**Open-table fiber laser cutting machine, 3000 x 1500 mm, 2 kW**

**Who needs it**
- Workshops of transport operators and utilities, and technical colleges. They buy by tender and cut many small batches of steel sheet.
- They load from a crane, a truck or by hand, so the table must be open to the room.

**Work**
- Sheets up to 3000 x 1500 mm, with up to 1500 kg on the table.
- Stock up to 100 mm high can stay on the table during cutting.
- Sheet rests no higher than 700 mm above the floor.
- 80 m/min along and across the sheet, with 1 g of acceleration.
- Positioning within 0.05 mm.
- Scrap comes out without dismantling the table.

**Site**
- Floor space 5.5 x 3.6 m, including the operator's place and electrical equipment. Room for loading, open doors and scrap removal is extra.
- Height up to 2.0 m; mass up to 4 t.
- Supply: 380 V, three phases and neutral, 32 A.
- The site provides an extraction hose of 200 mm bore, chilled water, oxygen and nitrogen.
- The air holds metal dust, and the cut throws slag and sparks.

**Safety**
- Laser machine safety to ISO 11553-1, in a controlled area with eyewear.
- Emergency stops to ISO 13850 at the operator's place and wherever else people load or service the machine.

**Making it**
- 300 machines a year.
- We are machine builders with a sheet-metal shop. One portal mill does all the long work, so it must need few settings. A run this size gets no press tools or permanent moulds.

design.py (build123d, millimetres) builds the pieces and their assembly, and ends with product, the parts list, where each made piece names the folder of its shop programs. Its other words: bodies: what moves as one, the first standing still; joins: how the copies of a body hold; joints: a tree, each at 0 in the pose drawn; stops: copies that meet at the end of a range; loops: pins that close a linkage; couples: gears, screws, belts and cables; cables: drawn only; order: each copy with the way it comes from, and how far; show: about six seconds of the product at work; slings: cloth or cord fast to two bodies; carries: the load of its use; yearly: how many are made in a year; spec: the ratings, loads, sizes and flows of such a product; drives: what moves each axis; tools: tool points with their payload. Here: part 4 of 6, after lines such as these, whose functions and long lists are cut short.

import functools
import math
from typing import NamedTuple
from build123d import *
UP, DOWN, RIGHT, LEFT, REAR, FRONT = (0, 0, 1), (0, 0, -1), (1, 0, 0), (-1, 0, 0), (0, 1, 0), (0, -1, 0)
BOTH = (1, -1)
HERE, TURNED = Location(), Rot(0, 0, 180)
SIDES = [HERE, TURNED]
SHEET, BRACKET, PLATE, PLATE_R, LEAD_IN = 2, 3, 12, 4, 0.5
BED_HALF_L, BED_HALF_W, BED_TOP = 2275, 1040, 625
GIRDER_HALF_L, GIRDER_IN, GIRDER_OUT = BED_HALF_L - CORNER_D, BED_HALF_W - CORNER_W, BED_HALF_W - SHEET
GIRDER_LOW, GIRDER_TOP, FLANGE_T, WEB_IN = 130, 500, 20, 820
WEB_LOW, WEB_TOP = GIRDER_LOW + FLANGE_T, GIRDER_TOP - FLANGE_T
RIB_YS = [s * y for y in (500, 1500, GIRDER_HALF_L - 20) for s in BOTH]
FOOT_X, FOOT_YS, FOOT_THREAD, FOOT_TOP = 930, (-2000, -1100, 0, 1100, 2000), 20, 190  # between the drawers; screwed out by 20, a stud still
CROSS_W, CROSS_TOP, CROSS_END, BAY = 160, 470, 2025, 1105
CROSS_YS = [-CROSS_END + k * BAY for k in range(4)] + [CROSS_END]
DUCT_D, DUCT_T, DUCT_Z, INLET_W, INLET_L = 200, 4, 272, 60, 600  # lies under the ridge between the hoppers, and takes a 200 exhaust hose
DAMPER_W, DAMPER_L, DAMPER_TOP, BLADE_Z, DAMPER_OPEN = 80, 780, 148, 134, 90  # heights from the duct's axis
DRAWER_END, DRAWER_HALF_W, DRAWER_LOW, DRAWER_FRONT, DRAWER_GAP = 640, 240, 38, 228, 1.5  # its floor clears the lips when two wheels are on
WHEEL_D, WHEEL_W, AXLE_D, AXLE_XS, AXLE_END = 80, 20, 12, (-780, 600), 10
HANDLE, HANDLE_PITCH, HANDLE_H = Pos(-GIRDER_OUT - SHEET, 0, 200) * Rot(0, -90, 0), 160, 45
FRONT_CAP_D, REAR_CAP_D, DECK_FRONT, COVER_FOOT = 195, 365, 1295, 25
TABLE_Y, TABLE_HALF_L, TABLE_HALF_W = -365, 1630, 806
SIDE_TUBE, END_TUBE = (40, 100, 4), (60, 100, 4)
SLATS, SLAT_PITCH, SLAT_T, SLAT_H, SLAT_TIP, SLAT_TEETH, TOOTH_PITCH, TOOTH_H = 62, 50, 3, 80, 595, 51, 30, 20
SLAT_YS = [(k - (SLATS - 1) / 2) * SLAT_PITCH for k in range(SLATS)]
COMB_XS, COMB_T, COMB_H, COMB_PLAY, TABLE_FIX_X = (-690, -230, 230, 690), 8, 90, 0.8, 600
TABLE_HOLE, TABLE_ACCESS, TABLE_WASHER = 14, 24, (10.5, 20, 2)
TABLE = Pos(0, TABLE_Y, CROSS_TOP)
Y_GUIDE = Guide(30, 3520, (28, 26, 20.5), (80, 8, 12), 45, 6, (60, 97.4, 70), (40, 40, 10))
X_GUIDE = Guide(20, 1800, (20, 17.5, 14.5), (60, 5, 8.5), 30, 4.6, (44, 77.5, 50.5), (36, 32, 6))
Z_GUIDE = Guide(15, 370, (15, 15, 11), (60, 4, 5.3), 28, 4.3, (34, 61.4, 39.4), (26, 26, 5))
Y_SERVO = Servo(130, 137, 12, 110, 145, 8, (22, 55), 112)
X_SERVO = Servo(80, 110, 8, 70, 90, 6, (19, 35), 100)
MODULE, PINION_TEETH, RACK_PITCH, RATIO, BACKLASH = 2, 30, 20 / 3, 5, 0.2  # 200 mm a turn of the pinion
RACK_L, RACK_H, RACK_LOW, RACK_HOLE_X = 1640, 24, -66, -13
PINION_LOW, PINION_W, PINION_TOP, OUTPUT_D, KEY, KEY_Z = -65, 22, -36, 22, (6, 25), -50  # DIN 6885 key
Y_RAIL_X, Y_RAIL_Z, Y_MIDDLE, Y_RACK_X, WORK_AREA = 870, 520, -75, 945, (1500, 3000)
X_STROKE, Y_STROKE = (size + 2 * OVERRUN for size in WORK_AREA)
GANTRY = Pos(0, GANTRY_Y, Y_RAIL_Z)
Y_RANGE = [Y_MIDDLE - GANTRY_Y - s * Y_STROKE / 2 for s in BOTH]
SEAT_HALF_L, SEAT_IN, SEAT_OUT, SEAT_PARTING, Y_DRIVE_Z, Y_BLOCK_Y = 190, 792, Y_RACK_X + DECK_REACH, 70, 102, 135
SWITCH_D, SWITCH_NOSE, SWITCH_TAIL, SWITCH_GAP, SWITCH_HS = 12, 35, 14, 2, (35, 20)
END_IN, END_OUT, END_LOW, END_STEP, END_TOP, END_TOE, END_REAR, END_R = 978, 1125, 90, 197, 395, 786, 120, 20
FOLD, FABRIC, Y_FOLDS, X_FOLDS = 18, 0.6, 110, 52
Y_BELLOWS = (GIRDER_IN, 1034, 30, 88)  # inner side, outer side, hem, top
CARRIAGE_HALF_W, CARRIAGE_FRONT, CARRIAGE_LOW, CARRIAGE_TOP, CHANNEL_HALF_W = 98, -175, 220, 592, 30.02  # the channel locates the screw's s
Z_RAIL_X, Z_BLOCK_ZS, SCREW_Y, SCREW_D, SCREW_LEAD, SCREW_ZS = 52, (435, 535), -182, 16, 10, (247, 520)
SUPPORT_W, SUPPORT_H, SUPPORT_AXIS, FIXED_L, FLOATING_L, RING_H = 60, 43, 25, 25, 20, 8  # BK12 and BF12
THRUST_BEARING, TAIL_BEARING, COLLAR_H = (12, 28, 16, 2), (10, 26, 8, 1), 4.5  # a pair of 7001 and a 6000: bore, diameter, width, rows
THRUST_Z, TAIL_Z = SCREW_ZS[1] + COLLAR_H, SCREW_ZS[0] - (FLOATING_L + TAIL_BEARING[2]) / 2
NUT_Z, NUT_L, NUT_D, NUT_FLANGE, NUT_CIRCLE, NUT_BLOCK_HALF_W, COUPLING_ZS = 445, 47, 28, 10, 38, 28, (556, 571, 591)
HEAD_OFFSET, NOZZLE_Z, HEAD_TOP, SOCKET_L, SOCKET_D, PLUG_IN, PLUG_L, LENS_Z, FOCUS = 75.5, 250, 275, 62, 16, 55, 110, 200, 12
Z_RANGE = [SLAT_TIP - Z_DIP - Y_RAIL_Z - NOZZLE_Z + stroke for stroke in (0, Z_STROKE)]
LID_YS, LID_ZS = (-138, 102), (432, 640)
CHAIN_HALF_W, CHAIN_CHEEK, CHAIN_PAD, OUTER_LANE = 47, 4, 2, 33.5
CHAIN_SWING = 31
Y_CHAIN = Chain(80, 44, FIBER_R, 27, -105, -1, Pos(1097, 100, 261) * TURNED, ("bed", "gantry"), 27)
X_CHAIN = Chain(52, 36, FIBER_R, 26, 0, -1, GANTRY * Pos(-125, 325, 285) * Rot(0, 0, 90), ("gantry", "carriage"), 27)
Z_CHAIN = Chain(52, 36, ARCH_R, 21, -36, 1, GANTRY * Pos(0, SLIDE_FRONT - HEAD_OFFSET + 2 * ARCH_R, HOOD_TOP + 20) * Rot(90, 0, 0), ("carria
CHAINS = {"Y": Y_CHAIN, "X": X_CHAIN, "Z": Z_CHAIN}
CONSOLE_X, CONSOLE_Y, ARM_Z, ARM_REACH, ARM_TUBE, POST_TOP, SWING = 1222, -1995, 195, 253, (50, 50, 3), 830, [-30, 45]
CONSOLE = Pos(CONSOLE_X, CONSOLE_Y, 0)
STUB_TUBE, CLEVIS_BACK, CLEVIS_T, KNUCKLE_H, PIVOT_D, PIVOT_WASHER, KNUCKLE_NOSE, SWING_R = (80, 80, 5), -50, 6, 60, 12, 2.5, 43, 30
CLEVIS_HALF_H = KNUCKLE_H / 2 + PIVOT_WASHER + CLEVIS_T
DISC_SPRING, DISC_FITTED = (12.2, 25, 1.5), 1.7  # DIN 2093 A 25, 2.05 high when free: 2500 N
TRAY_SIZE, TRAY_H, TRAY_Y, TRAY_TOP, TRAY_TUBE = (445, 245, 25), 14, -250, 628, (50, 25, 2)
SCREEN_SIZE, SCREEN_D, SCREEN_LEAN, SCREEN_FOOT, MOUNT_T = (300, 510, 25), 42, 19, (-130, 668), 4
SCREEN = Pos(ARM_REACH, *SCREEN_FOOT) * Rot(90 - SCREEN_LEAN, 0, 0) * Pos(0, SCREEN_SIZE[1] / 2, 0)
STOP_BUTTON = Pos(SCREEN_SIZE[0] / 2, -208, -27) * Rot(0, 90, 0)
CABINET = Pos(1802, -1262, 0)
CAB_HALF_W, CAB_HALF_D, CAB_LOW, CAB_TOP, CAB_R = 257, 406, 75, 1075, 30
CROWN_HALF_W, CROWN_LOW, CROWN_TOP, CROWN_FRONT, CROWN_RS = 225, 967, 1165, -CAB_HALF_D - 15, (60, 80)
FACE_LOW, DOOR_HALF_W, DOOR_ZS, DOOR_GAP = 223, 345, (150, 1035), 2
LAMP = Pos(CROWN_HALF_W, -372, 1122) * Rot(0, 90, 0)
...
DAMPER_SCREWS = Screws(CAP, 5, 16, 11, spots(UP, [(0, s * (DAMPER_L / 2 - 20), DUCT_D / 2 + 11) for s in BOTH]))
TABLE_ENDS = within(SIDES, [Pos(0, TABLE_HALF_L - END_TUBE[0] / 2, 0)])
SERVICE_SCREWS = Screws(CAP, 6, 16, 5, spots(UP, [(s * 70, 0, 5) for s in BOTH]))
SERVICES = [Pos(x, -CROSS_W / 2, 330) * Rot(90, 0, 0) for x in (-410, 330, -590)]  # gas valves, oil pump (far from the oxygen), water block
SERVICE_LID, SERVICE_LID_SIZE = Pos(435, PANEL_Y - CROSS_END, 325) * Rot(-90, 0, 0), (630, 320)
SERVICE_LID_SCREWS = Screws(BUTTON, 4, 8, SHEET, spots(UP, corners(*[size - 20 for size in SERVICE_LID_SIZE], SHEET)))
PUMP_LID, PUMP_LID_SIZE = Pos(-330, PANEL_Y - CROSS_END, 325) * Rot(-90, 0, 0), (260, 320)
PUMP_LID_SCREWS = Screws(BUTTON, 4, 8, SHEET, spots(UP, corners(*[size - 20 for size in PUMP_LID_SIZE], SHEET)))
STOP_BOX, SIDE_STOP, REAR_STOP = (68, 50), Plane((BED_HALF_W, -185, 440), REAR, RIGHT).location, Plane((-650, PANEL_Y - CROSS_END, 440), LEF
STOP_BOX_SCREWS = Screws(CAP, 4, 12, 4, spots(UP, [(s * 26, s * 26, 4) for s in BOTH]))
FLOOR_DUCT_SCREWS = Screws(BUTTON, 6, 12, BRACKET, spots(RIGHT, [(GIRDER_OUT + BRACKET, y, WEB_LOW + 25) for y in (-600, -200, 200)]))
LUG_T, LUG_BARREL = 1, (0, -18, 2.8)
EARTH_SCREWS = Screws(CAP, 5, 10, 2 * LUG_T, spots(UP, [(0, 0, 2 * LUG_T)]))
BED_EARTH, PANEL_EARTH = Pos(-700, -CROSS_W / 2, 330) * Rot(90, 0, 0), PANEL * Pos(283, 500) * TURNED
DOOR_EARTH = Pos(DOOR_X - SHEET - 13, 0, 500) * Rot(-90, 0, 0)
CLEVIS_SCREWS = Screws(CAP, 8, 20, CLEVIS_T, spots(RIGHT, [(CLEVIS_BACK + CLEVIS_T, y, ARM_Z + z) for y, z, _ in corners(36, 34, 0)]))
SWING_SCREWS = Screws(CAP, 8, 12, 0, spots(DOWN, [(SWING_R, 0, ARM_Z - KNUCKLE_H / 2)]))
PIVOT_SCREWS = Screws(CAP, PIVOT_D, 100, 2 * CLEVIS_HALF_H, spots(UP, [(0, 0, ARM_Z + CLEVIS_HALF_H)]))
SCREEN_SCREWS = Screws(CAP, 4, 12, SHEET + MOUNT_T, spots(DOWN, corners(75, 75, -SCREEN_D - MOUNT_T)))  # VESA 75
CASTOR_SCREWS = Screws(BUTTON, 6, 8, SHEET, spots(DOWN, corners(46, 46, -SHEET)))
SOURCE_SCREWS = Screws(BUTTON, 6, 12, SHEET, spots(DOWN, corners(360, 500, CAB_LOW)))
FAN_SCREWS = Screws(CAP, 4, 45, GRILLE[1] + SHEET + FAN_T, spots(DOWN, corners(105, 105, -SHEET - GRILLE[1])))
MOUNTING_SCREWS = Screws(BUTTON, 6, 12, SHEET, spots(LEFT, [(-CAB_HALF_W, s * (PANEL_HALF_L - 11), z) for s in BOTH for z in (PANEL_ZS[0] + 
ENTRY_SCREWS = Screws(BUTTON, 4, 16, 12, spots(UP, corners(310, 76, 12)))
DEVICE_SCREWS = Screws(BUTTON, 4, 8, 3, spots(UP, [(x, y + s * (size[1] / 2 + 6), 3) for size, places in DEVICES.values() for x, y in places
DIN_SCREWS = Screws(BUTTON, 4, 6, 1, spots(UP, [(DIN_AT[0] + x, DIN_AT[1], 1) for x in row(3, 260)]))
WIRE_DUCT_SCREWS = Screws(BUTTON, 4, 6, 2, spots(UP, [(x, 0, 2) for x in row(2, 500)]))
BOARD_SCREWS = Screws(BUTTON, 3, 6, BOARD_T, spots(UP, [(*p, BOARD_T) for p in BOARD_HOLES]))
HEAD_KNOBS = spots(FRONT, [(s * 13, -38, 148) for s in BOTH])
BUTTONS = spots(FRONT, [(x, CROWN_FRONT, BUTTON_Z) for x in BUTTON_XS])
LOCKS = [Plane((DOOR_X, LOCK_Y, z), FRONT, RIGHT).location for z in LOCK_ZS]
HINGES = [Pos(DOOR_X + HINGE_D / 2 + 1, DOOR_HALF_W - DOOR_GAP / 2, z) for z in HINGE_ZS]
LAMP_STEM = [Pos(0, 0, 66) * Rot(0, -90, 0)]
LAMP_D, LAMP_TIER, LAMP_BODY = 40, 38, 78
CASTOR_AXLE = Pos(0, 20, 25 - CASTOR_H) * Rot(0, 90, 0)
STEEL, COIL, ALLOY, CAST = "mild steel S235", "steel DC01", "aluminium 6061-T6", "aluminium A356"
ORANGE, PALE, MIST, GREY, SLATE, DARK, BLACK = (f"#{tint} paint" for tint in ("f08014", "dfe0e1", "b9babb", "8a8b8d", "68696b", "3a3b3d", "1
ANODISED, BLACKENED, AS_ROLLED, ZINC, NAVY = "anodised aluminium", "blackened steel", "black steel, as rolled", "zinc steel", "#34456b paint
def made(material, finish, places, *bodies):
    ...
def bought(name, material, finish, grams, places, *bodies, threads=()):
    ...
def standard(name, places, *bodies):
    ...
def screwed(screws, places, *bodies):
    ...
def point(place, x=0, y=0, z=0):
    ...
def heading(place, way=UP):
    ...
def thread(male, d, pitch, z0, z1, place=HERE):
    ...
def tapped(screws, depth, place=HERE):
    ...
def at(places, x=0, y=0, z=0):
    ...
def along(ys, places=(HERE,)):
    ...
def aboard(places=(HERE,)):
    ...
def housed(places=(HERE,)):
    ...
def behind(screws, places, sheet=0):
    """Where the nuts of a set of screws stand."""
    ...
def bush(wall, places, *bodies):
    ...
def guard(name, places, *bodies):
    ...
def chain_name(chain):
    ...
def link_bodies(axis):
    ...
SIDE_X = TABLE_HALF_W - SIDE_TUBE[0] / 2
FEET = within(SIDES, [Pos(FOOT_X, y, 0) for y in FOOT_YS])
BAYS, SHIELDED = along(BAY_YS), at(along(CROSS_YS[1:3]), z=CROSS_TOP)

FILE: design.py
DUCTS, WHEELS = at(BAYS, z=DUCT_Z), at(within(within(BAYS, AXLES), [HERE, OVER]), z=DRAWER_HALF_W)
BED_ENDS = at(SIDES[::-1], y=CROSS_END)
FOUR_CORNERS = within(SIDES, CORNERS)
CORNER_BUSHES = [way for way in within(FOUR_CORNERS, CORNER_WAYS) if round(abs(way.position.X)) == Y_RAIL_X]
BED_TABS = within(FOUR_CORNERS, CORNER_TABS) + within(SIDES, SKIRT_TABS)
RACKS = within(Y_TRACKS, Y_RACKS) + aboard([X_RACK])
ANGLES = within(Y_TRACKS, Y_ANGLES), aboard(X_ANGLES)
SWITCHES = [angle * Pos(0, 0, height) * Rot(-90, 0, 0) for angles, height in zip(ANGLES, SWITCH_HS) for angle in angles]
DRIVES = aboard([Y_DRIVE, TURNED * Y_DRIVE, X_DRIVE])
PINIONS = [drive * Rot(0, 0, half * 180 / PINION_TEETH) for drive, half in zip(DRIVES, (1, 1, 0))]
Y_MOTORS, X_MOTORS, Z_MOTORS = at(DRIVES[:2], z=Y_SERVO.reducer), within(at(DRIVES[2:], z=X_SERVO.reducer), [Rot(0, 0, 90)]), aboard([Z_MOTOR])
SCREW_AXIS, HEADS_AT, SCREENS = at(aboard(), y=SCREW_Y), aboard([HEAD]), [CONSOLE * SCREEN]
TRAY, PANEL_AT, UNLOCKED = at([CONSOLE], ARM_REACH, TRAY_Y, TRAY_TOP), housed([PANEL]), within(housed(LOCKS), [Rot(0, 0, 90)])
SERVICE_WALL, SERVICE_LIDS = along([CROSS_END], [TURNED]), along([CROSS_END], [SERVICE_LID])
PUMP_LIDS, STOP_BOXES = along([CROSS_END], [PUMP_LID]), [TURNED * SIDE_STOP, *along([CROSS_END], [REAR_STOP])]
END_BACKS, STIFFENERS, WIRE_DUCTS = aboard(along([END_REAR + SHEET / 2], SIDES)), housed(along(row(2, 440))), within(PANEL_AT, along(WIRE_DUCT_ZS))
EARTHS = within(SERVICE_WALL, [BED_EARTH]) + housed([PANEL_EARTH]) + within(STIFFENERS[1:], [DOOR_EARTH])
ON_RACKS, ON_STOPS, ON_DRIVES = ["bed"] * 4 + ["gantry"], ("bed", "bed", "gantry"), ("gantry", "gantry", "carriage")
ON_EARTHS = ("bed", "bed", "door")
ON_TABS = ["bed"] * len(BED_TABS) + ["gantry"] * len(END_TABS)
PINION_BODIES, ROTOR_BODIES = ("right pinion", "left pinion", "x pinion"), ("right rotor", "left rotor", "x rotor")
DRAWER_BODIES, LOCK_BODIES = ("front drawer", "middle drawer", "rear drawer"), ("lower lock", "upper lock")
DAMPER_BODIES, WHEEL_BODIES = ("front damper", "middle damper", "rear damper"), [f"drawer wheel {k + 1}" for k in range(len(WHEELS))]

Y_GUIDE_SET, X_GUIDE_SET, Z_GUIDE_SET = (f"profile rail {g.size}, {g.length} long, with two carriages" for g in (Y_GUIDE, X_GUIDE, Z_GUIDE))
RACK_SET, REDUCER_SET, SCREW_SET = "helical rack and pinion, module 2, hardened and ground", "planetary reducer 90, 5:1, sealed", "ball screw and nut 16 x 10, 10.8 kN"
Y_MOTOR_SET, X_MOTOR_SET = "AC servo motor 130, 220 V 1500 W 7.2 Nm, 23 bit encoder", "AC servo motor 80, 220 V 750 W 2.4 Nm, 23 bit encoder"
Z_MOTOR_SET, HEAD_SET = "AC servo motor 60, 220 V 400 W 1.27 Nm, 23 bit encoder, 24 V brake", "laser cutting head 3 kW, f 150, with focus motor 24 V 12 W"
FIXED_SET, FLOATING_SET = "bearing block BK12, paired angular contact bearings 7001", "bearing block BF12, ball bearing 6000"
LOCK_SET, HINGE_SET, CASTOR_SET, LAMP_SET = "cam lock 19, cam 35", "weld-on flag hinge 10 x 60", "swivel castor with brake, top plate 60 x 60, wheel 50, 80 kg", "tower lamp 40, three tiers, 24 V 3 W"
FOOT_SET, MAIN_SWITCH_SET = "levelling foot M20 x 150, base 100, 2000 kg", "lockable main switch, 4 poles, 400 V 40 A, for a 22.5 hole"

DAMPER_SET = "saddle damper 60 x 600 for a 200 duct, with spring-return actuator 24 V 5 W, 1 Nm"
STOP_SET = "emergency stop station 68 x 68, mushroom 40, two break contacts, 24 V"
UNITS = {
    "Y drive": ("servo drive 220 V 1500 W, 12 A, 36 A peak, with STO", 1600),
    "X drive": ("servo drive 220 V 750 W, 5.5 A, 17 A peak, with STO", 1200),
    "Z drive": ("servo drive 220 V 400 W, 2.8 A, 10 A peak, with STO and brake output", 900),
    "Computer": ("fanless computer with motion card, 24 V 60 W", 2200),
    "Power supply": ("enclosed power supply 220 V to 24 V 15 A", 1100),
    "Mains filter": ("mains filter 250 V 6 A", 250),
    "Height controller": ("capacitive height and focus controller 24 V 20 W", 600),
    "Main breaker": ("main circuit breaker, 3 poles and N, 400 V 32 A", 460),
    "Source breaker": ("circuit breaker, 3 poles, 400 V 16 A", 350),
    "Drive breaker": ("circuit breaker, 3 poles and N, 400 V 16 A", 460),
    "Control breaker": ("circuit breaker, 1 pole and N, 230 V 6 A", 120),
    "Contactor": ("contactor, 4 poles, 25 A, with mirror contact, coil 24 V", 450),
    "Safety relay": ("safety relay, two channels, three instant and three delayed contacts, 24 V 3 W", 350),
    "Fuse row": ("row of six fuse terminals 5 x 20, 24 V, fuses of 1 to 5 A", 110),
    "Terminal row": ("row of rail terminals 6 mm2, with earth terminals", 280),
}

PIECES = {
    # Bed
    "Girder sole": made(STEEL, BLACK, SIDES),
    "Girder top": made(STEEL, BLACK, [HERE]),
    "Left girder top": made(STEEL, BLACK, [TURNED]),
    "Inner web": made(STEEL, BLACK, SIDES),
    "Outer web": made(STEEL, BLACK, SIDES),
    "Girder rib": made(STEEL, BLACK, within(SIDES, along(RIB_YS))),
    "Front web": made(STEEL, BLACK, along(CROSS_YS[:1], SIDES)),
    "Cross web": made(STEEL, BLACK, along(CROSS_YS[1:4], SIDES) + along([CROSS_END])),
    "Service web": made(STEEL, BLACK, SERVICE_WALL),
    "Cross flange": made(STEEL, BLACK, along(CROSS_YS[1:4]) + at(along(CROSS_YS[1:3]), z=CROSS_TOP - PLATE - WEB_LOW)),
    "End sole": made(STEEL, BLACK, BED_ENDS),
    "Front flange": made(STEEL, BLACK, along(CROSS_YS[:1])),
    "Table flange": made(STEEL, BLACK, along(CROSS_YS[3:4])),
    "Rear flange": made(STEEL, BLACK, along([CROSS_END])),
    "Duct": made(STEEL, BLACK, DUCTS),
    "Rear duct": made(STEEL, BLACK, [Pos(0, 0, DUCT_Z)]),
    "Spigot": made(STEEL, BLACK, [Pos(0, 0, DUCT_Z)]),
    "Hopper": made(STEEL, BLACK, at(within(BAYS, SIDES), WEB_IN / 2, 0, GIRDER_LOW)),
    "Damper": bought(DAMPER_SET, "steel", ZINC, 1900, DUCTS),
    "Damper blade": bought(DAMPER_SET, "steel", ZINC, 600, DUCTS, *DAMPER_BODIES),
    "Ridge hood": made(STEEL, AS_ROLLED, BAYS),
    "Ridge gable": made(STEEL, AS_ROLLED, within(BAYS, SIDES)),
    "Cross shield": made(STEEL, AS_ROLLED, within(SHIELDED, [Pos(x, 0, 0) for x in COMB_XS[:-1]])),
    "Side shield": made(STEEL, AS_ROLLED, within(SHIELDED, SIDES)),
    "Runner": made(STEEL, BLACK, BAYS),
    "Scrap drawer": made(COIL, BLACK, BAYS, *DRAWER_BODIES),
    "Drawer axle": made(STEEL, BLACK, within(BAYS, AXLES), *DRAWER_BODIES),
    "Drawer wheel": bought("cast iron wheel 80 x 20, plain bore 12, 100 kg", "cast iron", BLACK, 560, WHEELS, *WHEEL_BODIES),
    "Wheel clip": bought("push-on retaining washer for a 12 shaft", "spring steel", ZINC, 2, at(WHEELS, z=WHEEL_W), *DRAWER_BODIES),
    "Drawer handle": bought("weld-on bow handle 12 x 160", STEEL, BLACK, 210, within(BAYS, [HANDLE]), *DRAWER_BODIES),
    "Deck bearer": made(STEEL, BLACK, [HERE]),
    "Rail seat": made(STEEL, BLACK, within(Y_TRACKS, RAIL_SEATS)),
    "Rack seat": made(STEEL, BLACK, within(Y_TRACKS, along(row(2, RACK_L)))),
    "Bellows track": made(STEEL, BLACK, within(SIDES, [Pos(x + s * FOLD / 2, 0, 0) for x, s in zip(Y_BELLOWS, BOTH)])),
    "Foot base": bought(FOOT_SET, "cast iron", BLACK, 960, FEET),
    "Foot stud": bought(FOOT_SET, "steel", BLACKENED, 440, FEET, threads=thread(True, FOOT_THREAD, 2.5, 38, FOOT_TOP)),
    "Sole nut": standard("ISO4032 M20", at(FEET, z=WEB_LOW)),
    "Foot nut": standard("ISO4032 M20", at(FEET, z=GIRDER_LOW - NUTS[FOOT_THREAD][1])),
    "Y stop": made(STEEL, BLACKENED, within(Y_TRACKS, Y_STOPS)),
    "X stop": made(STEEL, BLACKENED, aboard(X_STOPS), "gantry"),
    "Buffer": bought("polyurethane buffer 60 x 22 x 30, 90 Shore A, on a steel plate with two M6", "TPU", "#d8b04a plastic", 110, within(Y_TRACKS, Y_STOPS), threads=tapped(BUFFER_SCREWS, 8)),
    "X buffer": bought("polyurethane buffer 40 x 30, 90 Shore A, with M8 stud", "TPU", "#d8b04a plastic", 70, within(aboard(X_STOPS), [X_BUFFER]), "gantry", threads=thread(True, 8, 1.25, 0, -20)),
    "Switch angle": made(COIL, BLACK, sum(ANGLES, []), *ON_STOPS),
    "Limit switch": bought("inductive limit switch M12 x 1, range 4, normally closed, 24 V", "brass", "nickel", 30, SWITCHES, *ON_STOPS, threads=thread(True, SWITCH_D, 1, -SWITCH_TAIL, SWITCH_NOSE)),
    "Switch nut": bought("thin lock nut M12 x 1", "brass", "nickel", 4, within(SWITCHES, [HERE, Pos(0, 0, -BRACKET) * OVER]), *ON_STOPS, threads=thread(False, SWITCH_D, 1, 0, 4)),
    "Table side": made(STEEL, BLACK, [TABLE * Pos(s * SIDE_X, 0, SIDE_TUBE[1] / 2) for s in BOTH]),
    "Table end": made(STEEL, BLACK, within([TABLE], TABLE_ENDS)),
    "Table washer": standard("ISO7089 M10", at(within(within([TABLE], TABLE_ENDS), TABLE_SCREWS.spots), z=-TABLE_WASHER[2])),
    "Comb": made(STEEL, BLACK, [TABLE * Pos(x, 0, 0) * side for x, side in zip(COMB_XS, SIDES + SIDES[::-1])]),
    "Slat": made(STEEL, AS_ROLLED, at(along(SLAT_YS), 0, TABLE_Y, SLAT_TIP - SLAT_H)),
    "Corner shell": made(COIL, ORANGE, FOUR_CORNERS),
    "Corner lid": made(COIL, ORANGE, FOUR_CORNERS),
    "Corner back": made(COIL, ORANGE, FOUR_CORNERS),
    "Cover tab": made(COIL, PALE, BED_TABS + aboard(END_TABS), *ON_TABS),
    "Cable bush": bush(SHEET, CORNER_BUSHES),
    "Skirt": made(COIL, PALE, [HERE]),
    "Left skirt": made(COIL, PALE, [TURNED]),
    "Front panel": made(COIL, PALE, BED_ENDS[:1]),
    "Rear panel": made(COIL, PALE, BED_ENDS[1:]),
    "Service lid": made(COIL, PALE, SERVICE_LIDS),
    "Pump lid": made(COIL, PALE, PUMP_LIDS),
    "Stop box": bought(STOP_SET, "PC", "#e8c018 plastic", 130, STOP_BOXES),
    "Stop mushroom": bought(STOP_SET, "PC", "#d01822 plastic", 20, at(STOP_BOXES, z=STOP_BOX[1])),
    "Service lid nut": standard("CLINCH M4", behind(SERVICE_LID_SCREWS, SERVICE_LIDS, SHEET) + behind(PUMP_LID_SCREWS, PUMP_LIDS, SHEET) + behind(STOP_BOX_SCREWS, STOP_BOXES[1:], SHEET)),
    "Service guard": guard("Service guard", BED_ENDS[1:]),
    "Front cap": made(COIL, PALE, [TURNED]),
    "Rear cap": made(COIL, GREY, [HERE]),
    "Deck": made(COIL, MIST, [HERE]),
    "Front trough": made(COIL, SLATE, [HERE]),
    "Rear trough": made(COIL, SLATE, [HERE]),
    "Riser guard": guard("Riser guard", [HERE]),
    "Floor duct": made(COIL, BLACK, [HERE]),
    "Side duct": made(COIL, BLACK, [HERE]),
    "Gas valves": bought("cutting gas manifold, two solenoid valves, two check valves, a 0 to 10 V proportional valve and a pressure switch, 24 V 15 W", "aluminium", ANODISED, 1100, within(SERVICE_WALL, SERVICES[:1])),
    "Water block": bought("water manifold, two ways, with push-in fittings and a flow switch, 24 V", "aluminium", ANODISED, 420, within(SERVICE_WALL, SERVICES[2:])),
    "Earth washer": bought("serrated lock washer DIN 6798 A 5.3", "spring steel", ZINC, 0.4, EARTHS, *ON_EARTHS),
    "Earth lug": bought("earth ring terminal DIN 46234 5-6", "copper", "nickel", 1.5, at(EARTHS, z=LUG_T), *ON_EARTHS),
    "Earth nut": standard("ISO4032 M5", behind(EARTH_SCREWS, EARTHS[1:], SHEET), *ON_EARTHS[1:]),
    "Oil pump": bought("metering oil pump 1 l, 24 V 10 W", "PA6", "grey plastic", 1900, within(SERVICE_WALL, SERVICES[1:2])),
    "Oil distributor": bought("oil distributor with five metering units, for 4 and 2.5 tube", "brass", "brass", 130, aboard([*Y_OILERS, X_OILER, Z_OILER]), *ON_DRIVES, "slide"),
    # Guides and rack drives
    "Y rail": bought(Y_GUIDE_SET, "bearing steel", "ground steel", 15400, within(Y_TRACKS, [Y_RAIL])),
    "Y block": bought(Y_GUIDE_SET, "bearing steel", "ground steel", 880, within(aboard(SIDES), Y_BLOCKS), "gantry", threads=tapped(Y_BLOCK_SCREWS, Y_GUIDE.taps[2])),
    "X rail": bought(X_GUIDE_SET, "bearing steel", "ground steel", 3850, aboard(X_RAILS), "gantry"),
    "X block": bought(X_GUIDE_SET, "bearing steel", "ground steel", 300, aboard(X_BLOCKS), "carriage", threads=tapped(X_BLOCK_SCREWS, X_GUIDE.taps[2])),
    "Z rail": bought(Z_GUIDE_SET, "bearing steel", "ground steel", 550, aboard(Z_RAILS), "carriage"),
    "Z block": bought(Z_GUIDE_SET, "bearing steel", "ground steel", 180, aboard(Z_BLOCKS), "slide", threads=tapped(Z_BLOCK_SCREWS, Z_GUIDE.taps[2])),
    "Rack": bought(RACK_SET, "steel C45", BLACKENED, 6400, RACKS, *ON_RACKS),
    "Pinion": bought(RACK_SET, "case-hardening steel 16MnCr5", "ground steel", 530, PINIONS, *PINION_BODIES),
    "Rack dowel": standard("ISO2338 8x30", within(RACKS, RACK_DOWELS), *ON_RACKS),
    "Key": bought("parallel key DIN 6885 A 6 x 6 x 25", "steel C45", "bright steel", 7, PINIONS, *PINION_BODIES),
    "Pinion washer": bought("shaft end washer 9 x 30 x 3", "steel", BLACKENED, 15, at(PINIONS, z=PINION_LOW - 3), *PINION_BODIES),
    "Y reducer": bought(REDUCER_SET, "steel", ANODISED, 3700, DRIVES[:2], "gantry", threads=tapped(REDUCER_SCREWS, 14) + tapped(Y_MOTOR_SCREWS, 16, Pos(0, 0, Y_SERVO.reducer))),
    "X reducer": bought(REDUCER_SET, "steel", ANODISED, 2400, DRIVES[2:], "carriage", threads=tapped(REDUCER_SCREWS, 14) + tapped(X_MOTOR_SCREWS, 16, Pos(0, 0, X_SERVO.reducer))),
    "Reducer output": bought(REDUCER_SET, "steel", "bright steel", 900, PINIONS, *PINION_BODIES, threads=tapped(PINION_SCREWS, 16)),
    "Y clamp hub": bought(REDUCER_SET, "steel", "bright steel", 350, DRIVES[:2], *ROTOR_BODIES[:2], threads=tapped(Y_HUB_SCREWS, 16)),
    "X clamp hub": bought(REDUCER_SET, "steel", "bright steel", 300, DRIVES[2:], ROTOR_BODIES[2], threads=tapped(X_HUB_SCREWS, 16)),
    "Y motor": bought(Y_MOTOR_SET, "steel", BLACK, 4900, Y_MOTORS, "gantry"),
    "Y rotor": bought(Y_MOTOR_SET, "steel", "bright steel", 2300, Y_MOTORS, *ROTOR_BODIES[:2]),
    "X motor": bought(X_MOTOR_SET, "steel", BLACK, 1600, X_MOTORS, "carriage"),
    "X rotor": bought(X_MOTOR_SET, "steel", "bright steel", 700, X_MOTORS, ROTOR_BODIES[2]),
    "Drive plate": made(ALLOY, ANODISED, DRIVES, *ON_DRIVES),
    "Drive washer": standard("ISO7089 M8", at(within(DRIVES, DRIVE_SCREWS.spots), z=-WASHER_T), *ON_DRIVES),
    "Jack plate": made(STEEL, BLACKENED, DRIVES, *ON_DRIVES),
    "Jack nut": standard("ISO4032 M8", at(within(DRIVES, JACK_SCREWS.spots), z=-JACK_SCREWS.grip), *ON_DRIVES),
    # Gantry
    "Beam seat": made(CAST, DARK, aboard(SIDES), "gantry"),
    "Beam": made("aluminium 6063-T6", "aluminium", aboard(), "gantry"),
    "Beam dowel": standard("ISO2338 8x20", within(aboard(SIDES), BEAM_DOWELS), "gantry"),
    "Left trough": made(COIL, BLACK, aboard(), "gantry"),
    "Right trough": made(COIL, BLACK, aboard(), "gantry"),
    "Y chain bracket": made(COIL, BLACK, aboard(), "gantry"),
    "End front": made(COIL, ORANGE, aboard(along([-SEAT_HALF_L - SHEET / 2], SIDES)), "gantry"),
    "End back": made(COIL, ORANGE, END_BACKS, "gantry"),
    "End shell": made(COIL, ORANGE, aboard(along([(END_REAR - SEAT_HALF_L) / 2], SIDES)), "gantry"),
    "End frame": made(COIL, ORANGE, aboard([Pos(s * (END_IN + SHEET / 2), 0, 0) for s in BOTH]), "gantry"),
    "End ledge": made(COIL, ORANGE, aboard(along([COVER_FOOT / 2 - SEAT_HALF_L], SIDES)), "gantry"),
    "Front bellows": bought("pleated flameproof bellows 224 x 58, 110 folds, with PVC stiffeners", "fabric", "#2e2f31 fabric", 1650, [Pos(s * sum(Y_BELLOWS[:2]) / 2, 0, Y_RAIL_Z) for s in BOTH]),
    "Rear bellows": bought("pleated flameproof bellows 224 x 58, 110 folds, with PVC stiffeners", "fabric", "#2e2f31 fabric", 1650, [Pos(s * sum(Y_BELLOWS[:2]) / 2, 0, Y_RAIL_Z) for s in BOTH]),
    "Beam bellows": bought("pleated flameproof bellows 285 x 175, 52 folds, with PVC stiffeners cut to the beam", "fabric", "#2e2f31 fabric", 1030, aboard([Pos(x, 0, 0) for x in (CARRIAGE_HALF_W, -END_IN)]), "gantry"),
    "Trough guard": guard("Trough guard", aboard(), "gantry"),
    "End guard": guard("End guard", END_BACKS, "gantry"),
    **{f"{axis} chain end": bought(f"end link with brass inserts and tie comb for {chain_name(chain)}", "PA6-GF30", "black plastic", chain.pitch + 5, CHAIN_ENDS[axis], *chain.bodies,
                                   threads=tapped(chain_screws(chain), CHAIN_PAD + 4)) for axis, chain in CHAINS.items()},
    **{f"{axis} chain link": bought(f"link of {chain_name(chain)}", "PA6-GF30", "black plastic", chain.pitch, chain_links(chain)[1:-1], *link_bodies(axis)) for axis, chain in CHAINS.items()},
    # Carriage and Z unit
    "Carriage": made(CAST, DARK, aboard(), "carriage"),
    "Pinion guard": made(COIL, BLACK, aboard(), "carriage"),
    "Motor plate": made(ALLOY, ANODISED, aboard(), "carriage"),
    "Z dowel": standard("ISO2338 8x20", aboard(PLATE_DOWELS + HEAD_DOWELS), "carriage", "slide"),
    "Z motor": bought(Z_MOTOR_SET, "steel", BLACK, 1150, Z_MOTORS, "carriage"),
    "Z rotor": bought(Z_MOTOR_SET, "steel", "bright steel", 450, Z_MOTORS, "z rotor"),
    "Clamp coupling": bought("metal bellows coupling with clamp hubs 30 x 35, bores 10 and 14, 5 Nm", "aluminium", ANODISED, 55, SCREW_AXIS, "z rotor"),
    "Ball screw": bought(SCREW_SET, "bearing steel", "bright steel", 470, SCREW_AXIS, "z rotor", threads=thread(True, 12, 1, SCREW_ZS[1] + FIXED_L - 2, SCREW_ZS[1] + 36)),
    "Ball nut": bought(SCREW_SET, "bearing steel", "grey steel", 240, SCREW_AXIS, "slide"),
    "Bearing nut": bought("bearing lock nut M12 x 1", "steel", BLACKENED, 15, SCREW_AXIS, "z rotor", threads=thread(False, 12, 1, SCREW_ZS[1] + FIXED_L, SCREW_ZS[1] + FIXED_L + 10)),
    "Fixed support": bought(FIXED_SET, "steel", BLACKENED, 320, SCREW_AXIS, "carriage"),
    "Thrust outer ring": bought(FIXED_SET, "bearing steel", "ground steel", 22, at(SCREW_AXIS, z=THRUST_Z), "carriage"),
    "Thrust inner ring": bought(FIXED_SET, "bearing steel", "ground steel", 24, at(SCREW_AXIS, z=THRUST_Z), "z rotor"),
    "Bearing collar": bought(FIXED_SET, "steel", BLACKENED, 3, at(SCREW_AXIS, z=SCREW_ZS[1]) + at(SCREW_AXIS, z=THRUST_Z + THRUST_BEARING[2]), "z rotor"),
    "Floating support": bought(FLOATING_SET, "steel", BLACKENED, 290, SCREW_AXIS, "carriage"),
    "Tail outer ring": bought(FLOATING_SET, "bearing steel", "ground steel", 10, at(SCREW_AXIS, z=TAIL_Z), "carriage"),
    "Tail inner ring": bought(FLOATING_SET, "bearing steel", "ground steel", 10, at(SCREW_AXIS, z=TAIL_Z), "z rotor"),
    "Stop ring": bought("buffer ring 17 x 26 x 8", "TPU", "#d8b04a plastic", 3, at(SCREW_AXIS, z=SCREW_ZS[0]) + at(SCREW_AXIS, z=SCREW_ZS[1] - RING_H), "carriage"),
    "Nut block": made(ALLOY, ANODISED, aboard(), "slide"),
    "Z slide": made(ALLOY, ANODISED, aboard(), "slide"),
    "Z switch": bought("flat inductive limit switch, sensing sideways, range 5, normally closed, 24 V", "PBT-GF30", "#d9a514 plastic", 20, aboard(Z_SWITCHES), "carriage"),
    "Z chain bracket": made(COIL, BLACK, aboard(), "slide"),
    "Chain angle": made(COIL, PALE, CHAIN_ENDS["Z"][:1], "carriage"),
    "Chain shelf": made(COIL, PALE, aboard(), "carriage"),
    "Right hood side": made(COIL, PALE, aboard(), "carriage"),
    "Left hood side": made(COIL, PALE, aboard(), "carriage"),
    "Hood top": made(COIL, PALE, aboard(), "carriage"),
    "Hood lid": made(COIL, ORANGE, aboard([HERE, Pos(0, sum(LID_YS), 0) * TURNED]), "carriage"),
    "Hood hatch": made(COIL, PALE, aboard(), "carriage"),
    "Roof lid": made(COIL, PALE, aboard(), "carriage"),
    "Hood guard": guard("Hood guard", aboard(), "carriage"),
    "Water union": bought("push-in reducing union for water, hose 8 to 6, 10 bar", "POM", "black plastic", 5, aboard(WATER_UNIONS), "carriage"),
    "Hood nut": standard("CLINCH M3", behind(LID_SCREWS, aboard(), SHEET) + behind(HATCH_SCREWS, aboard(), SHEET) + behind(ROOF_SCREWS, aboard(), SHEET), "carriage"),
    "Head cover nut": standard("CLINCH M4", behind(HEAD_COVER_SCREWS, aboard(), SHEET), "carriage"),
    "Head cover": made(COIL, DARK, aboard(), "carriage"),
    "Head cover lid": made(COIL, DARK, aboard(), "carriage"),
    "Window": bought("laser safety window 112 x 198 x 3, OD 6 at 1070 nm", "acrylic", "black plastic", 80, aboard(), "carriage"),
    "Head body": bought(HEAD_SET, "aluminium", ANODISED, 2500, HEADS_AT, "slide"),
    "Head collar": bought(HEAD_SET, "aluminium", NAVY, 120, HEADS_AT, "slide"),
    "Head top": bought(HEAD_SET, "aluminium", NAVY, 450, HEADS_AT, "slide"),
    "Head socket": bought(HEAD_SET, "stainless steel 304", "chrome", 350, at(HEADS_AT, z=HEAD_TOP), "slide"),
    "Fiber plug": bought("QBH fiber plug, water cooled, on 20 m of armoured delivery fiber", "stainless steel 304", "bright steel", 250, at(HEADS_AT, z=HEAD_TOP), "slide"),
    "Head knob": bought(HEAD_SET, "aluminium", "#1560b8 paint", 3, within(HEADS_AT, HEAD_KNOBS), "slide"),
    "Nozzle": bought(HEAD_SET, "copper", "copper", 35, HEADS_AT, "slide"),
    "Lens cell": bought(HEAD_SET, "glass", "clear", 40, HEADS_AT, "lens"),
    # Console
    "Arm stub": made(STEEL, BLACK, [CONSOLE]),
    "Stub plate": made(STEEL, BLACK, [CONSOLE]),
    "Clevis": made(STEEL, MIST, [CONSOLE]),
    "Knuckle": made(STEEL, GREY, [CONSOLE], "console"),
    "Pivot washer": standard("NYLON M12", [CONSOLE * Pos(0, 0, ARM_Z + z) for z in (KNUCKLE_H / 2, -KNUCKLE_H / 2 - PIVOT_WASHER)]),
    "Pivot spring": bought("disc spring DIN 2093 A 25, pressed from 2.05 to 1.7", "spring steel", BLACKENED, 4.4, within(at([CONSOLE], z=ARM_Z - CLEVIS_HALF_H - DISC_FITTED), [HERE, OVER])),
    "Pivot nut": standard("ISO7040 M12", [CONSOLE * Pos(0, 0, ARM_Z - CLEVIS_HALF_H - 2 * DISC_FITTED) * OVER]),
    "Arm tube": made(STEEL, GREY, [CONSOLE], "console"),
    "Post": made(STEEL, GREY, [CONSOLE], "console"),
    "Tray bearer": made(STEEL, GREY, [CONSOLE], "console"),
    "Tray skin": made(COIL, PALE, TRAY, "console"),
    "Tray rib": made(STEEL, GREY, within(TRAY, SIDES), "console"),
    "Tray rim": made(COIL, PALE, within(TRAY, [TURNED]), "console"),
    "Screen mount": made(STEEL, GREY, [CONSOLE], "console"),
    "Arm bush": bush(ARM_TUBE[2], within([CONSOLE], ARM_WAYS[:1]), "console"),
    "Post bush": bush(MOUNT_T, within([CONSOLE], ARM_WAYS[1:]), "console"),
    "Screen back": made(COIL, PALE, SCREENS, "console"),
    "Screen guard": guard("Screen guard", SCREENS, "console"),
    "Screen rim": made(COIL, PALE, SCREENS, "console"),
    "Screen": bought("open frame touch screen 21.5 inch, 24 V 25 W", "glass", "#48494b plastic", 3600, SCREENS, "console", threads=tapped(SCREEN_SCREWS, 10)),
    "Stop button": bought("emergency stop button 16, two break contacts, 24 V", "PC", "#d01822 plastic", 30, within(SCREENS, [STOP_BUTTON]), "console", threads=thread(True, 16, 1, 0, -12)),
    "Panel nut": bought("panel nut M16 x 1", "brass", "nickel", 4, housed([*BUTTONS, LAMP]) + within(SCREENS, [STOP_BUTTON]), *["bed"] * 3, "console", threads=thread(False, 16, 1, -SHEET, -SHEET - 4)),
    # Cabinet
    "Cabinet shell": made(COIL, PALE, housed()),
    "Castor bearer": made(STEEL, PALE, housed(SIDES)),
    "Cabinet front": made(COIL, PALE, housed()),
    "Cabinet back": made(COIL, PALE, housed()),
    "Crown": made(COIL, PALE, housed()),
    "Crown cheek": made(COIL, PALE, at(housed(), SHEET - 2 * CROWN_HALF_W)),
    "Lamp cheek": made(COIL, PALE, housed()),
    "Face skin": made(COIL, PALE, housed()),
    "Face rim": made(COIL, PALE, housed()),
    "Door": made(COIL, PALE, housed(), "door"),
    "Door stiffener": made(COIL, PALE, STIFFENERS, "door"),
    "Door stop": made(COIL, PALE, housed()),
    "Door gasket": bought("self-adhesive closed-cell foam strip 9 x 4, 3100 long", "EPDM foam", "black rubber", 16, housed()),
    "Hinge pin": bought(HINGE_SET, STEEL, PALE, 20, housed(HINGES)),
    "Hinge socket": bought(HINGE_SET, STEEL, PALE, 12, housed(HINGES), "door"),
    "Lock barrel": bought(LOCK_SET, "zinc", "chrome", 14, housed(LOCKS), "door", threads=thread(True, 19, 1, 0, -12)),
    "Lock plug": bought(LOCK_SET, "zinc", DARK, 12, UNLOCKED, *LOCK_BODIES),
    "Lock cam": bought(LOCK_SET, "steel", ZINC, 10, UNLOCKED, *LOCK_BODIES),
    "Lock nut": bought("thin nut M19 x 1", "steel", ZINC, 3, housed(LOCKS), "door", threads=thread(False, 19, 1, -SHEET, -SHEET - 3)),
    "Push button": bought("lit push button 16, 24 V", "PC", "#a8544c plastic", 15, housed(BUTTONS), threads=thread(True, 16, 1, 0, -10)),
    "Lamp base": bought(LAMP_SET, "ABS", "black plastic", 120, housed([LAMP]), threads=thread(True, 16, 1, 0, -12)),
    **{f"{colour} tier": bought(LAMP_SET, "PC", f"#{tint} plastic", 25, at(housed(within([LAMP], LAMP_STEM)), z=LAMP_BODY + k * LAMP_TIER))
       for k, (colour, tint) in enumerate((("Green", "3f9a86"), ("Amber", "e6a93a"), ("Red", "d9564a")))},
    "Castor": bought(CASTOR_SET, "steel", BLACKENED, 180, housed(CASTORS)),
    "Castor wheel": bought(CASTOR_SET, "PA6", "black plastic", 50, within(housed(CASTORS), [CASTOR_AXLE])),
    "Mounting panel": made(COIL, PALE, housed()),
    "Mounting nut": standard("CLINCH M6", behind(MOUNTING_SCREWS, housed(), SHEET)),
    **{name: bought(UNITS[name][0], "aluminium", DARK, UNITS[name][1], within(PANEL_AT, [Pos(*p) for p in places])) for name, (_, places) in DEVICES.items()},
    "DIN rail": bought("DIN rail 35 x 7.5, 560 long", "steel", ZINC, 185, PANEL_AT),
    **{name: bought(UNITS[name][0], "PA6 V0", "grey plastic", UNITS[name][1], within(at(PANEL_AT, *DIN_AT), [Pos(x, 0) for x in xs])) for name, (_, xs) in DIN_DEVICES.items()},
    "Wire duct": bought("slotted wiring duct 36 x 50, 580 long", "PVC", "grey plastic", 160, WIRE_DUCTS),
    "Unit nut": standard("CLINCH M4", behind(DEVICE_SCREWS, PANEL_AT, SHEET) + behind(DIN_SCREWS, PANEL_AT, SHEET) + behind(WIRE_DUCT_SCREWS, WIRE_DUCTS, SHEET)),
    "Terminal board": made("FR4", "green plastic", within(PANEL_AT, [BOARD])),
    "Standoff": standard("STANDOFF M3x10", within(PANEL_AT, [BOARD * Pos(*p, -SHEET - BOARD_STAND) for p in BOARD_HOLES])),
    "Laser source": bought("fiber laser source 2 kW, 1070 nm, water cooled, 380 V 6000 W", "aluminium", MIST, 38000, housed(), threads=tapped(SOURCE_SCREWS, 14)),
    "Fan": bought("fan 120 x 25, 24 V 4 W", "PBT-GF30", "black plastic", 160, housed(FANS)),
    "Filter grille": bought("filter grille for a 120 fan, IP54 with its mat", "ABS", "grey plastic", 60, housed(FANS)),
    "Filter mat": bought("filter mat G4, 116 x 116 x 8", "felt", "white fabric", 4, housed(FANS)),
    "Vent mat": bought("filter mat G4, 660 x 30 x 8, with adhesive rim", "felt", "#2e2f31 fabric", 6, housed([Pos(s * (CROWN_HALF_W - SHEET - MAT_T / 2), 0, 0) for s in BOTH])),
    "Fan nut": standard("ISO4032 M4", behind(FAN_SCREWS, housed(FANS))),
    "Main switch": bought(MAIN_SWITCH_SET, "PA6 V0", "grey plastic", 220, housed([MAIN_SWITCH]), threads=thread(True, MAIN_SWITCH_D, 1, -SHEET, 9)),
    "Main switch knob": bought(MAIN_SWITCH_SET, "PA6 V0", "#d01822 plastic", 50, housed([MAIN_SWITCH]), threads=thread(False, MAIN_SWITCH_D, 1, 0, 10)),
    "Cable entry": bought("split cable entry frame with 36 strain relief grommets", "PA6", "black plastic", 300, housed([ENTRY])),
    "Entry nut": standard("CLINCH M4", behind(ENTRY_SCREWS, housed([ENTRY]), SHEET)),
}

SCREW_SETS = {
    "Y rail screw": (Y_RAIL_SCREWS, PIECES["Y rail"].places),
    "X rail screw": (X_RAIL_SCREWS, aboard(X_RAILS), "gantry"),
    "Z rail screw": (Z_RAIL_SCREWS, aboard(Z_RAILS), "carriage"),
    "Y block screw": (Y_BLOCK_SCREWS, PIECES["Y block"].places, "gantry"),
    "X block screw": (X_BLOCK_SCREWS, aboard(X_BLOCKS), "carriage"),
    "Z block screw": (Z_BLOCK_SCREWS, aboard(Z_BLOCKS), "slide"),
    "Y motor screw": (Y_MOTOR_SCREWS, Y_MOTORS, "gantry"),
    "X motor screw": (X_MOTOR_SCREWS, X_MOTORS, "carriage"),

    "Z motor screw": (Z_MOTOR_SCREWS, Z_MOTORS, "carriage"),
    "Y hub screw": (Y_HUB_SCREWS, DRIVES[:2], *ROTOR_BODIES[:2]),
    "X hub screw": (X_HUB_SCREWS, DRIVES[2:], ROTOR_BODIES[2]),
    "Rack screw": (RACK_SCREWS, RACKS, *ON_RACKS),
    "Reducer screw": (REDUCER_SCREWS, DRIVES, *ON_DRIVES),
    "Pinion screw": (PINION_SCREWS, PINIONS, *PINION_BODIES),
    "Drive screw": (DRIVE_SCREWS, DRIVES, *ON_DRIVES),
    "Jack plate screw": (JACK_PLATE_SCREWS, DRIVES, *ON_DRIVES),
    "Jack screw": (JACK_SCREWS, DRIVES, *ON_DRIVES),
    "Y stop screw": (Y_STOP_SCREWS, PIECES["Y stop"].places),
    "X stop screw": (X_STOP_SCREWS, aboard(X_STOPS), "gantry"),
    "Buffer screw": (BUFFER_SCREWS, PIECES["Y stop"].places),
    "Beam screw": (BEAM_SCREWS, aboard(SIDES), "gantry"),
    "X trough screw": (X_TROUGH_SCREWS, aboard(), "gantry"),
    "Fixed support screw": (FIXED_SUPPORT_SCREWS, aboard(), "carriage"),
    "Floating support screw": (FLOATING_SUPPORT_SCREWS, aboard(), "carriage"),
    "Ball nut screw": (BALL_NUT_SCREWS, aboard(), "slide"),
    "Nut block screw": (NUT_BLOCK_SCREWS, aboard(), "slide"),
    "Motor plate screw": (MOTOR_PLATE_SCREWS, aboard(), "carriage"),
    "Z switch screw": (Z_SWITCH_SCREWS, aboard(Z_SWITCHES), "carriage"),
    "Head screw": (HEAD_SCREWS, HEADS_AT, "slide"),
    "Z bracket screw": (Z_BRACKET_SCREWS, aboard(), "slide"),
    "Y bracket screw": (Y_BRACKET_SCREWS, aboard(), "gantry"),
    "Hood screw": (HOOD_SCREWS, aboard(), "carriage"),
    "Lid screw": (LID_SCREWS, aboard(), "carriage"),
    "Head cover screw": (HEAD_COVER_SCREWS, aboard(), "carriage"),
    "Hatch screw": (HATCH_SCREWS, aboard(), "carriage"),
    "Roof screw": (ROOF_SCREWS, aboard(), "carriage"),
    "Guard screw": (GUARD_SCREWS, aboard(), "carriage"),
    "Angle screw": (ANGLE_SCREWS, sum(ANGLES, []), *ON_STOPS),
    "Y chain screw": (Y_CHAIN_SCREWS, CHAIN_ENDS["Y"], *Y_CHAIN.bodies),
    "X chain screw": (X_CHAIN_SCREWS, CHAIN_ENDS["X"], *X_CHAIN.bodies),
    "Z chain screw": (Z_CHAIN_SCREWS, CHAIN_ENDS["Z"], *Z_CHAIN.bodies),
    "Tab screw": (TAB_SCREWS, PIECES["Cover tab"].places, *ON_TABS),
    "Skirt screw": (SKIRT_SCREWS, [TURNED]),
    "Trough screw": (TROUGH_SCREWS, [HERE]),
    "Floor duct screw": (FLOOR_DUCT_SCREWS, [HERE]),
    "Panel top screw": (PANEL_TOP_SCREWS, BED_ENDS),
    "Panel low screw": (PANEL_LOW_SCREWS, BED_ENDS),
    "Cap screw": (CAP_SCREWS, CAP_FEET),
    "Table screw": (TABLE_SCREWS, PIECES["Table end"].places),
    "Damper screw": (DAMPER_SCREWS, DUCTS),
    "Service screw": (SERVICE_SCREWS, within(SERVICE_WALL, SERVICES)),
    "Distributor screw": (OILER_SCREWS, PIECES["Oil distributor"].places, *ON_DRIVES, "slide"),
    "Service lid screw": (SERVICE_LID_SCREWS, SERVICE_LIDS),
    "Pump lid screw": (PUMP_LID_SCREWS, PUMP_LIDS),
    "Stop box screw": (STOP_BOX_SCREWS, STOP_BOXES),
    "Earth screw": (EARTH_SCREWS, EARTHS, *ON_EARTHS),
    "Clevis screw": (CLEVIS_SCREWS, [CONSOLE]),
    "Pivot screw": (PIVOT_SCREWS, [CONSOLE]),
    "Swing screw": (SWING_SCREWS, [CONSOLE], "console"),
    "Screen screw": (SCREEN_SCREWS, SCREENS, "console"),
    "Castor screw": (CASTOR_SCREWS, housed(CASTORS)),
    "Source screw": (SOURCE_SCREWS, housed()),
    "Mounting screw": (MOUNTING_SCREWS, housed()),
    "Fan screw": (FAN_SCREWS, housed(FANS)),
    "Entry screw": (ENTRY_SCREWS, housed([ENTRY])),
    "Device screw": (DEVICE_SCREWS, PANEL_AT),
    "DIN screw": (DIN_SCREWS, PANEL_AT),
    "Wire duct screw": (WIRE_DUCT_SCREWS, WIRE_DUCTS),
    "Board screw": (BOARD_SCREWS, PIECES["Terminal board"].places),
}
PIECES |= {name: screwed(*fitted) for name, fitted in SCREW_SETS.items()}


def copies(name, piece):
    return [place * piece for place in PIECES[name].places]


def each(name, *numbers):
    return [f"{name}-{k}" for k in numbers or range(1, len(PIECES[name].places) + 1)]


def every(*pieces):
    """The copies of pieces that are given by name, or as lists of copies."""
    return [copy for piece in pieces for copy in (each(piece) if isinstance(piece, str) else piece)]


def unit(sold_as):
    return every(*[name for name, piece in PIECES.items() if piece.entry.get("bought") == sold_as])


def share(k, count, *pieces):
    """Those copies that belong to the kth of count like units."""
    return [copy for piece in pieces for n, copy in enumerate(every(piece)) if n * count // len(every(piece)) == k]


# Joins

def joined(kind, first, *others):
    """Each copy of the longer list, joined in turn to its share of the shorter."""
    pairs = [(every(first), every(other)) for other in others]
    return [[a[k * len(a) // max(len(a), len(b))], b[k * len(b) // max(len(a), len(b))], kind] for a, b in pairs for k in range(max(len(a), len(b)))]


def welded(first, *others):
    return joined("weld", first, *others)


GIRDER_TOPS = every("Girder top", "Left girder top")
WEBS = every("Front web", "Cross web", "Service web")
SOLES = every(each("End sole", 1), each("Cross flange", 1, 2, 3), each("End sole", 2))
FLANGES = every("Front flange", each("Cross flange", 4, 5), "Table flange", "Rear flange")
CORNER_TAB_COUNT = len(FOUR_CORNERS) * len(CORNER_TABS)
ON_CORNERS, ON_SKIRTS, ON_ENDS = each("Cover tab")[:CORNER_TAB_COUNT], each("Cover tab")[CORNER_TAB_COUNT:len(BED_TABS)], each("Cover tab")[len(BED_TABS):]
REDUCERS, HUBS, MOTORS, ROTORS = (every(f"Y {name}", f"X {name}") for name in ("reducer", "clamp hub", "motor", "rotor"))

# Every screw on the gantry, the racks, the rails and the fans is set with thread locker, which is not listed
JOINS = [
    *[join for web in ("Inner web", "Outer web") for join in welded(web, "Girder sole", GIRDER_TOPS)],
    *welded("Sole nut", "Girder sole"),
    *welded("Girder rib", "Girder sole", "Inner web"),
    *welded(every(WEBS, SOLES, FLANGES, "Deck bearer"), each("Inner web", 1), each("Inner web", 2)),
    *welded(WEBS, SOLES, FLANGES),
    *welded(every("Duct", "Rear duct"), WEBS[1:-1]),
    *welded("Spigot", WEBS[-1:]),
    *welded("Hopper", WEBS[1:7:2], WEBS[2:8:2]),
    *welded("Runner", each("Girder sole", 1), each("Girder sole", 2)),
    *welded("Ridge hood", "Ridge gable"),
    *joined("rests", "Ridge gable", "Damper"),
    *[join for name in ("Cross shield", "Side shield") for join in joined("rests", name, FLANGES[1:3])],
    *welded("Scrap drawer", "Drawer axle", "Drawer handle"),
    *joined("press", "Wheel clip", "Drawer axle"),
    *welded(GIRDER_TOPS, "Rail seat", "Rack seat", "Bellows track"),
    *welded("Arm stub", each("Outer web", 1), "Stub plate"),
    *welded(every("Table side", "Comb"), each("Table end", 1), each("Table end", 2)),
    *joined("rests", "Slat", *[[comb] for comb in each("Comb")]),
    *welded("Corner shell", "Corner lid", "Corner back"),
    *welded("Corner back", "Corner lid", ON_CORNERS),
    *welded(every("Skirt", "Left skirt"), ON_SKIRTS),
    *welded("Floor duct", "Side duct"),
    *welded("End shell", "End front", "End back", "End frame"),
    *welded("End front", "End frame", "End ledge"),
    *welded("End back", "End frame", ON_ENDS),
    *welded("Hood top", "Right hood side", "Left hood side", "Chain angle"),
    *welded("Left hood side", "Chain shelf"),
    *welded("Head cover", "Head cover lid"),
    *welded("Arm tube", "Knuckle", "Post"),
    *welded("Post", "Tray bearer", "Screen mount"),
    *welded("Tray skin", "Tray rim", "Tray bearer"),
    *welded("Tray rib", "Tray skin", "Tray bearer"),
    *welded("Screen back", "Screen rim"),
    *welded("Cabinet shell", "Cabinet front", "Cabinet back", "Crown cheek", "Lamp cheek", "Door stop", "Hinge pin", "Castor bearer"),
    *welded("Crown", "Crown cheek", "Lamp cheek"),
    *welded("Face rim", "Face skin", "Cabinet front"),
    *welded("Door", "Door stiffener", "Hinge socket"),
    *joined("press", "Rack dowel", "Rack"),
    *joined("press", "Beam dowel", "Beam seat"),
    *joined("press", "Z dowel", every("Carriage", "Z slide")),
    *joined("press", "Service lid nut", "Rear panel"),
    *joined("press", "Hood nut", every("Right hood side", "Left hood side", "Hood top", "Hood top")),
    *joined("press", "Head cover nut", "Head cover"),
    *joined("press", "Entry nut", "Cabinet back"),
    *joined("press", "Tail inner ring", "Ball screw"),
    *joined("snap", "Cable bush", "Corner back"),
    *joined("snap", "Fiber plug", "Head socket"),
    *joined("snap", every("Arm bush", "Post bush"), every("Arm tube", "Screen mount")),
    *joined("press", every("Standoff", "Unit nut", "Mounting nut"), "Mounting panel"),
    *joined("clamp", HUBS, ROTORS),
    *joined("clamp", "Clamp coupling", "Ball screw", "Z rotor"),
    *joined("snap", every(*DIN_DEVICES), "DIN rail"),
    *joined("snap", every(*CABLE_WAYS), every("Rear panel", "Rear trough", "Right trough", "End back", "Hood top", "Screen back")),
    *joined("glue", "Window", "Head cover"),
    *joined("glue", "Door gasket", "Door stop"),
    *joined("glue", "Vent mat", every("Lamp cheek", "Crown cheek")),
    *joined("glue", "Stop ring", every("Floating support", "Fixed support")),
    *joined("glue", "Front bellows", each("Corner back", 2, 3), "Beam seat"),
    *joined("glue", "Rear bellows", each("Corner back", 1, 4), "Beam seat"),
    *joined("glue", "Beam bellows", "End frame", "Carriage"),
]


# Joints

def joint(name, kind, on, moves, place, way=UP, **words):
    return {"name": name, "type": kind, "on": on, "moves": moves, "at": point(place), "axis": heading(place, way), **words}


def chain_bends(chain, travel=0):
    angles = chain_angles(chain, travel)
    return [b - a for a, b in zip(angles, angles[1:])]


def chain_joints(axis):
    chain, bodies = CHAINS[axis], link_bodies(axis)
    return [joint(body, "hinge", on, body, place, RIGHT, limp=True, range=[round(-bend - 0.5, 1), round(CHAIN_SWING - bend + 0.5, 1)])
            for on, body, place, bend in zip([chain.bodies[0], *bodies], bodies, chain_links(chain)[1:], chain_bends(chain))]


JOINTS = [
    joint("y", "slide", "bed", "gantry", GANTRY, REAR, range=Y_RANGE),
    joint("x", "slide", "gantry", "carriage", GANTRY * X_RAILS[0], RIGHT, range=[-X_STROKE / 2, X_STROKE / 2]),
    joint("z", "slide", "carriage", "slide", GANTRY * Pos(0, SCREW_Y, NUT_Z), range=Z_RANGE),
    joint("focus", "slide", "slide", "lens", GANTRY * HEAD * Pos(0, 0, LENS_Z), range=[-FOCUS, FOCUS]),
    *[joint(body, "hinge", on, body, place) for bodies in (PINION_BODIES, ROTOR_BODIES) for body, on, place in zip(bodies, ON_DRIVES, DRIVES)],
    joint("z rotor", "hinge", "carriage", "z rotor", Z_MOTORS[0]),
    joint("console", "hinge", "bed", "console", CONSOLE * Pos(0, 0, ARM_Z), range=SWING, holds_by=["Pivot washer-1", "Knuckle-1"]),
    *[joint(body, "slide", "bed", body, place, LEFT, range=[0, DRAWER_END + GIRDER_OUT], comes_out=True) for body, place in zip(DRAWER_BODIES, at(BAYS, z=AXLES[0].position.Z))],
    *[joint(body, "hinge", DRAWER_BODIES[k * len(BAYS) // len(WHEELS)], body, place) for k, (body, place) in enumerate(zip(WHEEL_BODIES, at(WHEELS, z=WHEEL_W / 2)))],
    *[joint(body, "hinge", "bed", body, place, REAR, range=[0, DAMPER_OPEN]) for body, place in zip(DAMPER_BODIES, at(DUCTS, z=BLADE_Z))],
    joint("door", "hinge", "bed", "door", CABINET * HINGES[0], range=[0, 186], lifts_off=True),
    *[joint(body, "hinge", "door", body, place, range=[-90, 0], holds_by=share(k, 2, "Lock barrel", "Lock plug")) for k, (body, place) in enumerate(zip(LOCK_BODIES, housed(LOCKS)))],
    *[hinge for axis in CHAINS for hinge in chain_joints(axis)],
]
PINION_TURN = 360 / (PINION_TEETH * RACK_PITCH)  # degrees a mm
COUPLES = [
    *[{"follows": body, "drive": axis, "ratio": way * PINION_TURN, "between": [pinion, rack], "unit": True}
      for body, axis, way, pinion, rack in zip(PINION_BODIES, "yyx", (1, -1, -1), each("Pinion"), each("Rack", 1, 4, 5))],
    *[{"follows": body, "drive": pinion, "ratio": RATIO, "between": [hub, output], "unit": True}
      for body, pinion, hub, output in zip(ROTOR_BODIES, PINION_BODIES, HUBS, each("Reducer output"))],
    {"follows": "z rotor", "drive": "z", "ratio": -360 / SCREW_LEAD, "between": ["Ball screw-1", "Ball nut-1"], "unit": True},
]
STOPS = [
    ("y", Y_RANGE, ["Beam seat-1", "Buffer-2"], ["Beam seat-1", "Buffer-1"]),
    ("x", [-X_STROKE / 2, X_STROKE / 2], ["Carriage-1", "X buffer-2"], ["Carriage-1", "X buffer-1"]),
    ("z", Z_RANGE, ["Ball nut-1", "Stop ring-1"], ["Ball nut-1", "Stop ring-2"]),
    ("focus", [-FOCUS, FOCUS], *[["Lens cell-1", "Head body-1"]] * 2),
    ("console", SWING, *[["Swing screw-1", "Clevis-1"]] * 2),
    *[(body, [0], [drawer, "Outer web-2"]) for body, drawer in zip(DRAWER_BODIES, each("Scrap drawer"))],
]


# Order of assembly

def place_of(copy):
    name, number = copy.rsplit("-", 1)
    return PIECES[name].places[int(number) - 1]


def put(way, travel, *pieces):
    """A step for each piece, or list of copies."""
    return [{"put": every(piece), "from": list(way), "travel": travel} for piece in pieces]


def fit(travel, *pieces, way=UP):
    """Steps that bring copies in along an axis of their own."""
    steps = []
    for piece in pieces:
        ways = {}
        for copy in every(piece):
            ways.setdefault(tuple(heading(place_of(copy), way)), []).append(copy)
        steps += [step for toward, group in ways.items() for step in put(toward, travel, group)]
    return steps


def drive_in(*sets):
    return [step for screws in sets for step in fit(SCREW_SETS[every(screws)[0].rsplit("-", 1)[0]][0].length + 2, screws)]


def by_turns(*pieces):
    """Of copies that touch in pairs, first the odd ones and then the even."""
    return [each(piece)[k::2] for piece in pieces for k in range(2)]


def built(name, *steps):
    return [{"group": name, "steps": [step for group in steps for step in group]}]


def aside(name, way, travel, *steps):
    return built(name, *steps) + put(way, travel, [f"@{name}"])


def rack_drive(k):
    def own(*pieces):
        return share(k, 3, *pieces)

    return [*aside(f"rack drive {k + 1}", UP, 200, put(UP, 30, own("Drive plate")), put(UP, 90, own(REDUCERS, HUBS, "Reducer output")), drive_in(own("Reducer screw")),
                   fit(10, own("Key"), way=RIGHT), put(DOWN, 40, own("Pinion"), own("Pinion washer")), drive_in(own("Pinion screw"))),
            *put(UP, 10, own("Drive washer")), *drive_in(own("Drive screw")), *fit(30, own("Jack plate"), way=RIGHT), *fit(15, own("Jack nut")), *drive_in(own("Jack plate screw"), own("Jack screw")),
            *put(UP, 60, own(MOTORS, ROTORS)), *drive_in(own(every("Y motor screw", "X motor screw"))), *fit(85, own(every("Y hub screw", "X hub screw")))]


def stop_fittings(k):
    return [*fit(20, share(k, 3, "Switch angle"), share(k, 3, "Angle screw")), *fit(45, share(k, 3, "Limit switch"), way=DOWN), *fit(36, share(k, 3, "Switch nut"))]


def earth_stud(k):
    return fit(20, each("Earth washer", k), each("Earth lug", k), each("Earth screw", k))


def oiler(k):
    return [*fit(30, share(k, 4, "Oil distributor")), *drive_in(share(k, 4, "Distributor screw"))]


def drawer(k):
    def own(name):
        return share(k, len(BAYS), name)

    return aside(f"drawer {k + 1}", LEFT, DRAWER_END + BED_HALF_W, put(UP, 20, own("Scrap drawer")), put(REAR, 600, own("Drawer axle")), fit(40, own("Drawer handle"), own("Drawer wheel"), own("Wheel clip")))


def chain_steps(links):
    # Each link's cheeks spring over the pins of the link before
    return [{"put": [link], "in_place": "threaded"} for link in links]


def corner_cover(k):
    return aside(f"corner cover {k + 1}", heading(FOUR_CORNERS[k], REAR), 60, fit(50, share(k, 4, "Corner shell"), share(k, 4, "Corner lid")),
                 fit(40, share(k, 4, "Corner back"), way=FRONT), put(heading(FOUR_CORNERS[k], FRONT), 20, share(k, 4, ON_CORNERS)))


def skirt(k):
    return aside(f"skirt {k + 1}", heading(SIDES[k], RIGHT), 250, put(UP, 20, share(k, 2, every("Skirt", "Left skirt"))), put(heading(SIDES[k], LEFT), 20, share(k, 2, ON_SKIRTS)))


def end_cover(k):
    return aside(f"end cover {k + 1}", UP, 320, put(UP, 20, share(k, 2, "End shell")), put(FRONT, 20, share(k, 2, "End front")),
                 put(heading(SIDES[k], LEFT), 20, share(k, 2, "End frame"), share(k, 2, "End ledge")), put(REAR, 20, share(k, 2, "End back"), share(k, 2, ON_ENDS), share(k, 2, "End guard")))


def through_door(travel, *pieces, way=UP):
    """Steps that bring small copies in at the cabinet's door, then along an axis of their own."""
    middle = Vector(point(CABINET, 60, 0, sum(DOOR_ZS) / 2))
    steps = []
    for copy in every(*pieces):
        lift = Vector(heading(place_of(copy), way)) * travel
        steps.append({"put": [copy], "path": [list(lift), list(middle - place_of(copy).position - lift), [CAB_HALF_W + 60, 0, 0]]})
    return steps


ORDER = [
    # The welded bed
    *put(UP, 400, each("Girder sole", 1), each("Inner web", 1), SOLES, WEBS, FLANGES, each("Inner web", 2)),
    *put(DOWN, 40, each("Girder sole", 2), "Runner"),
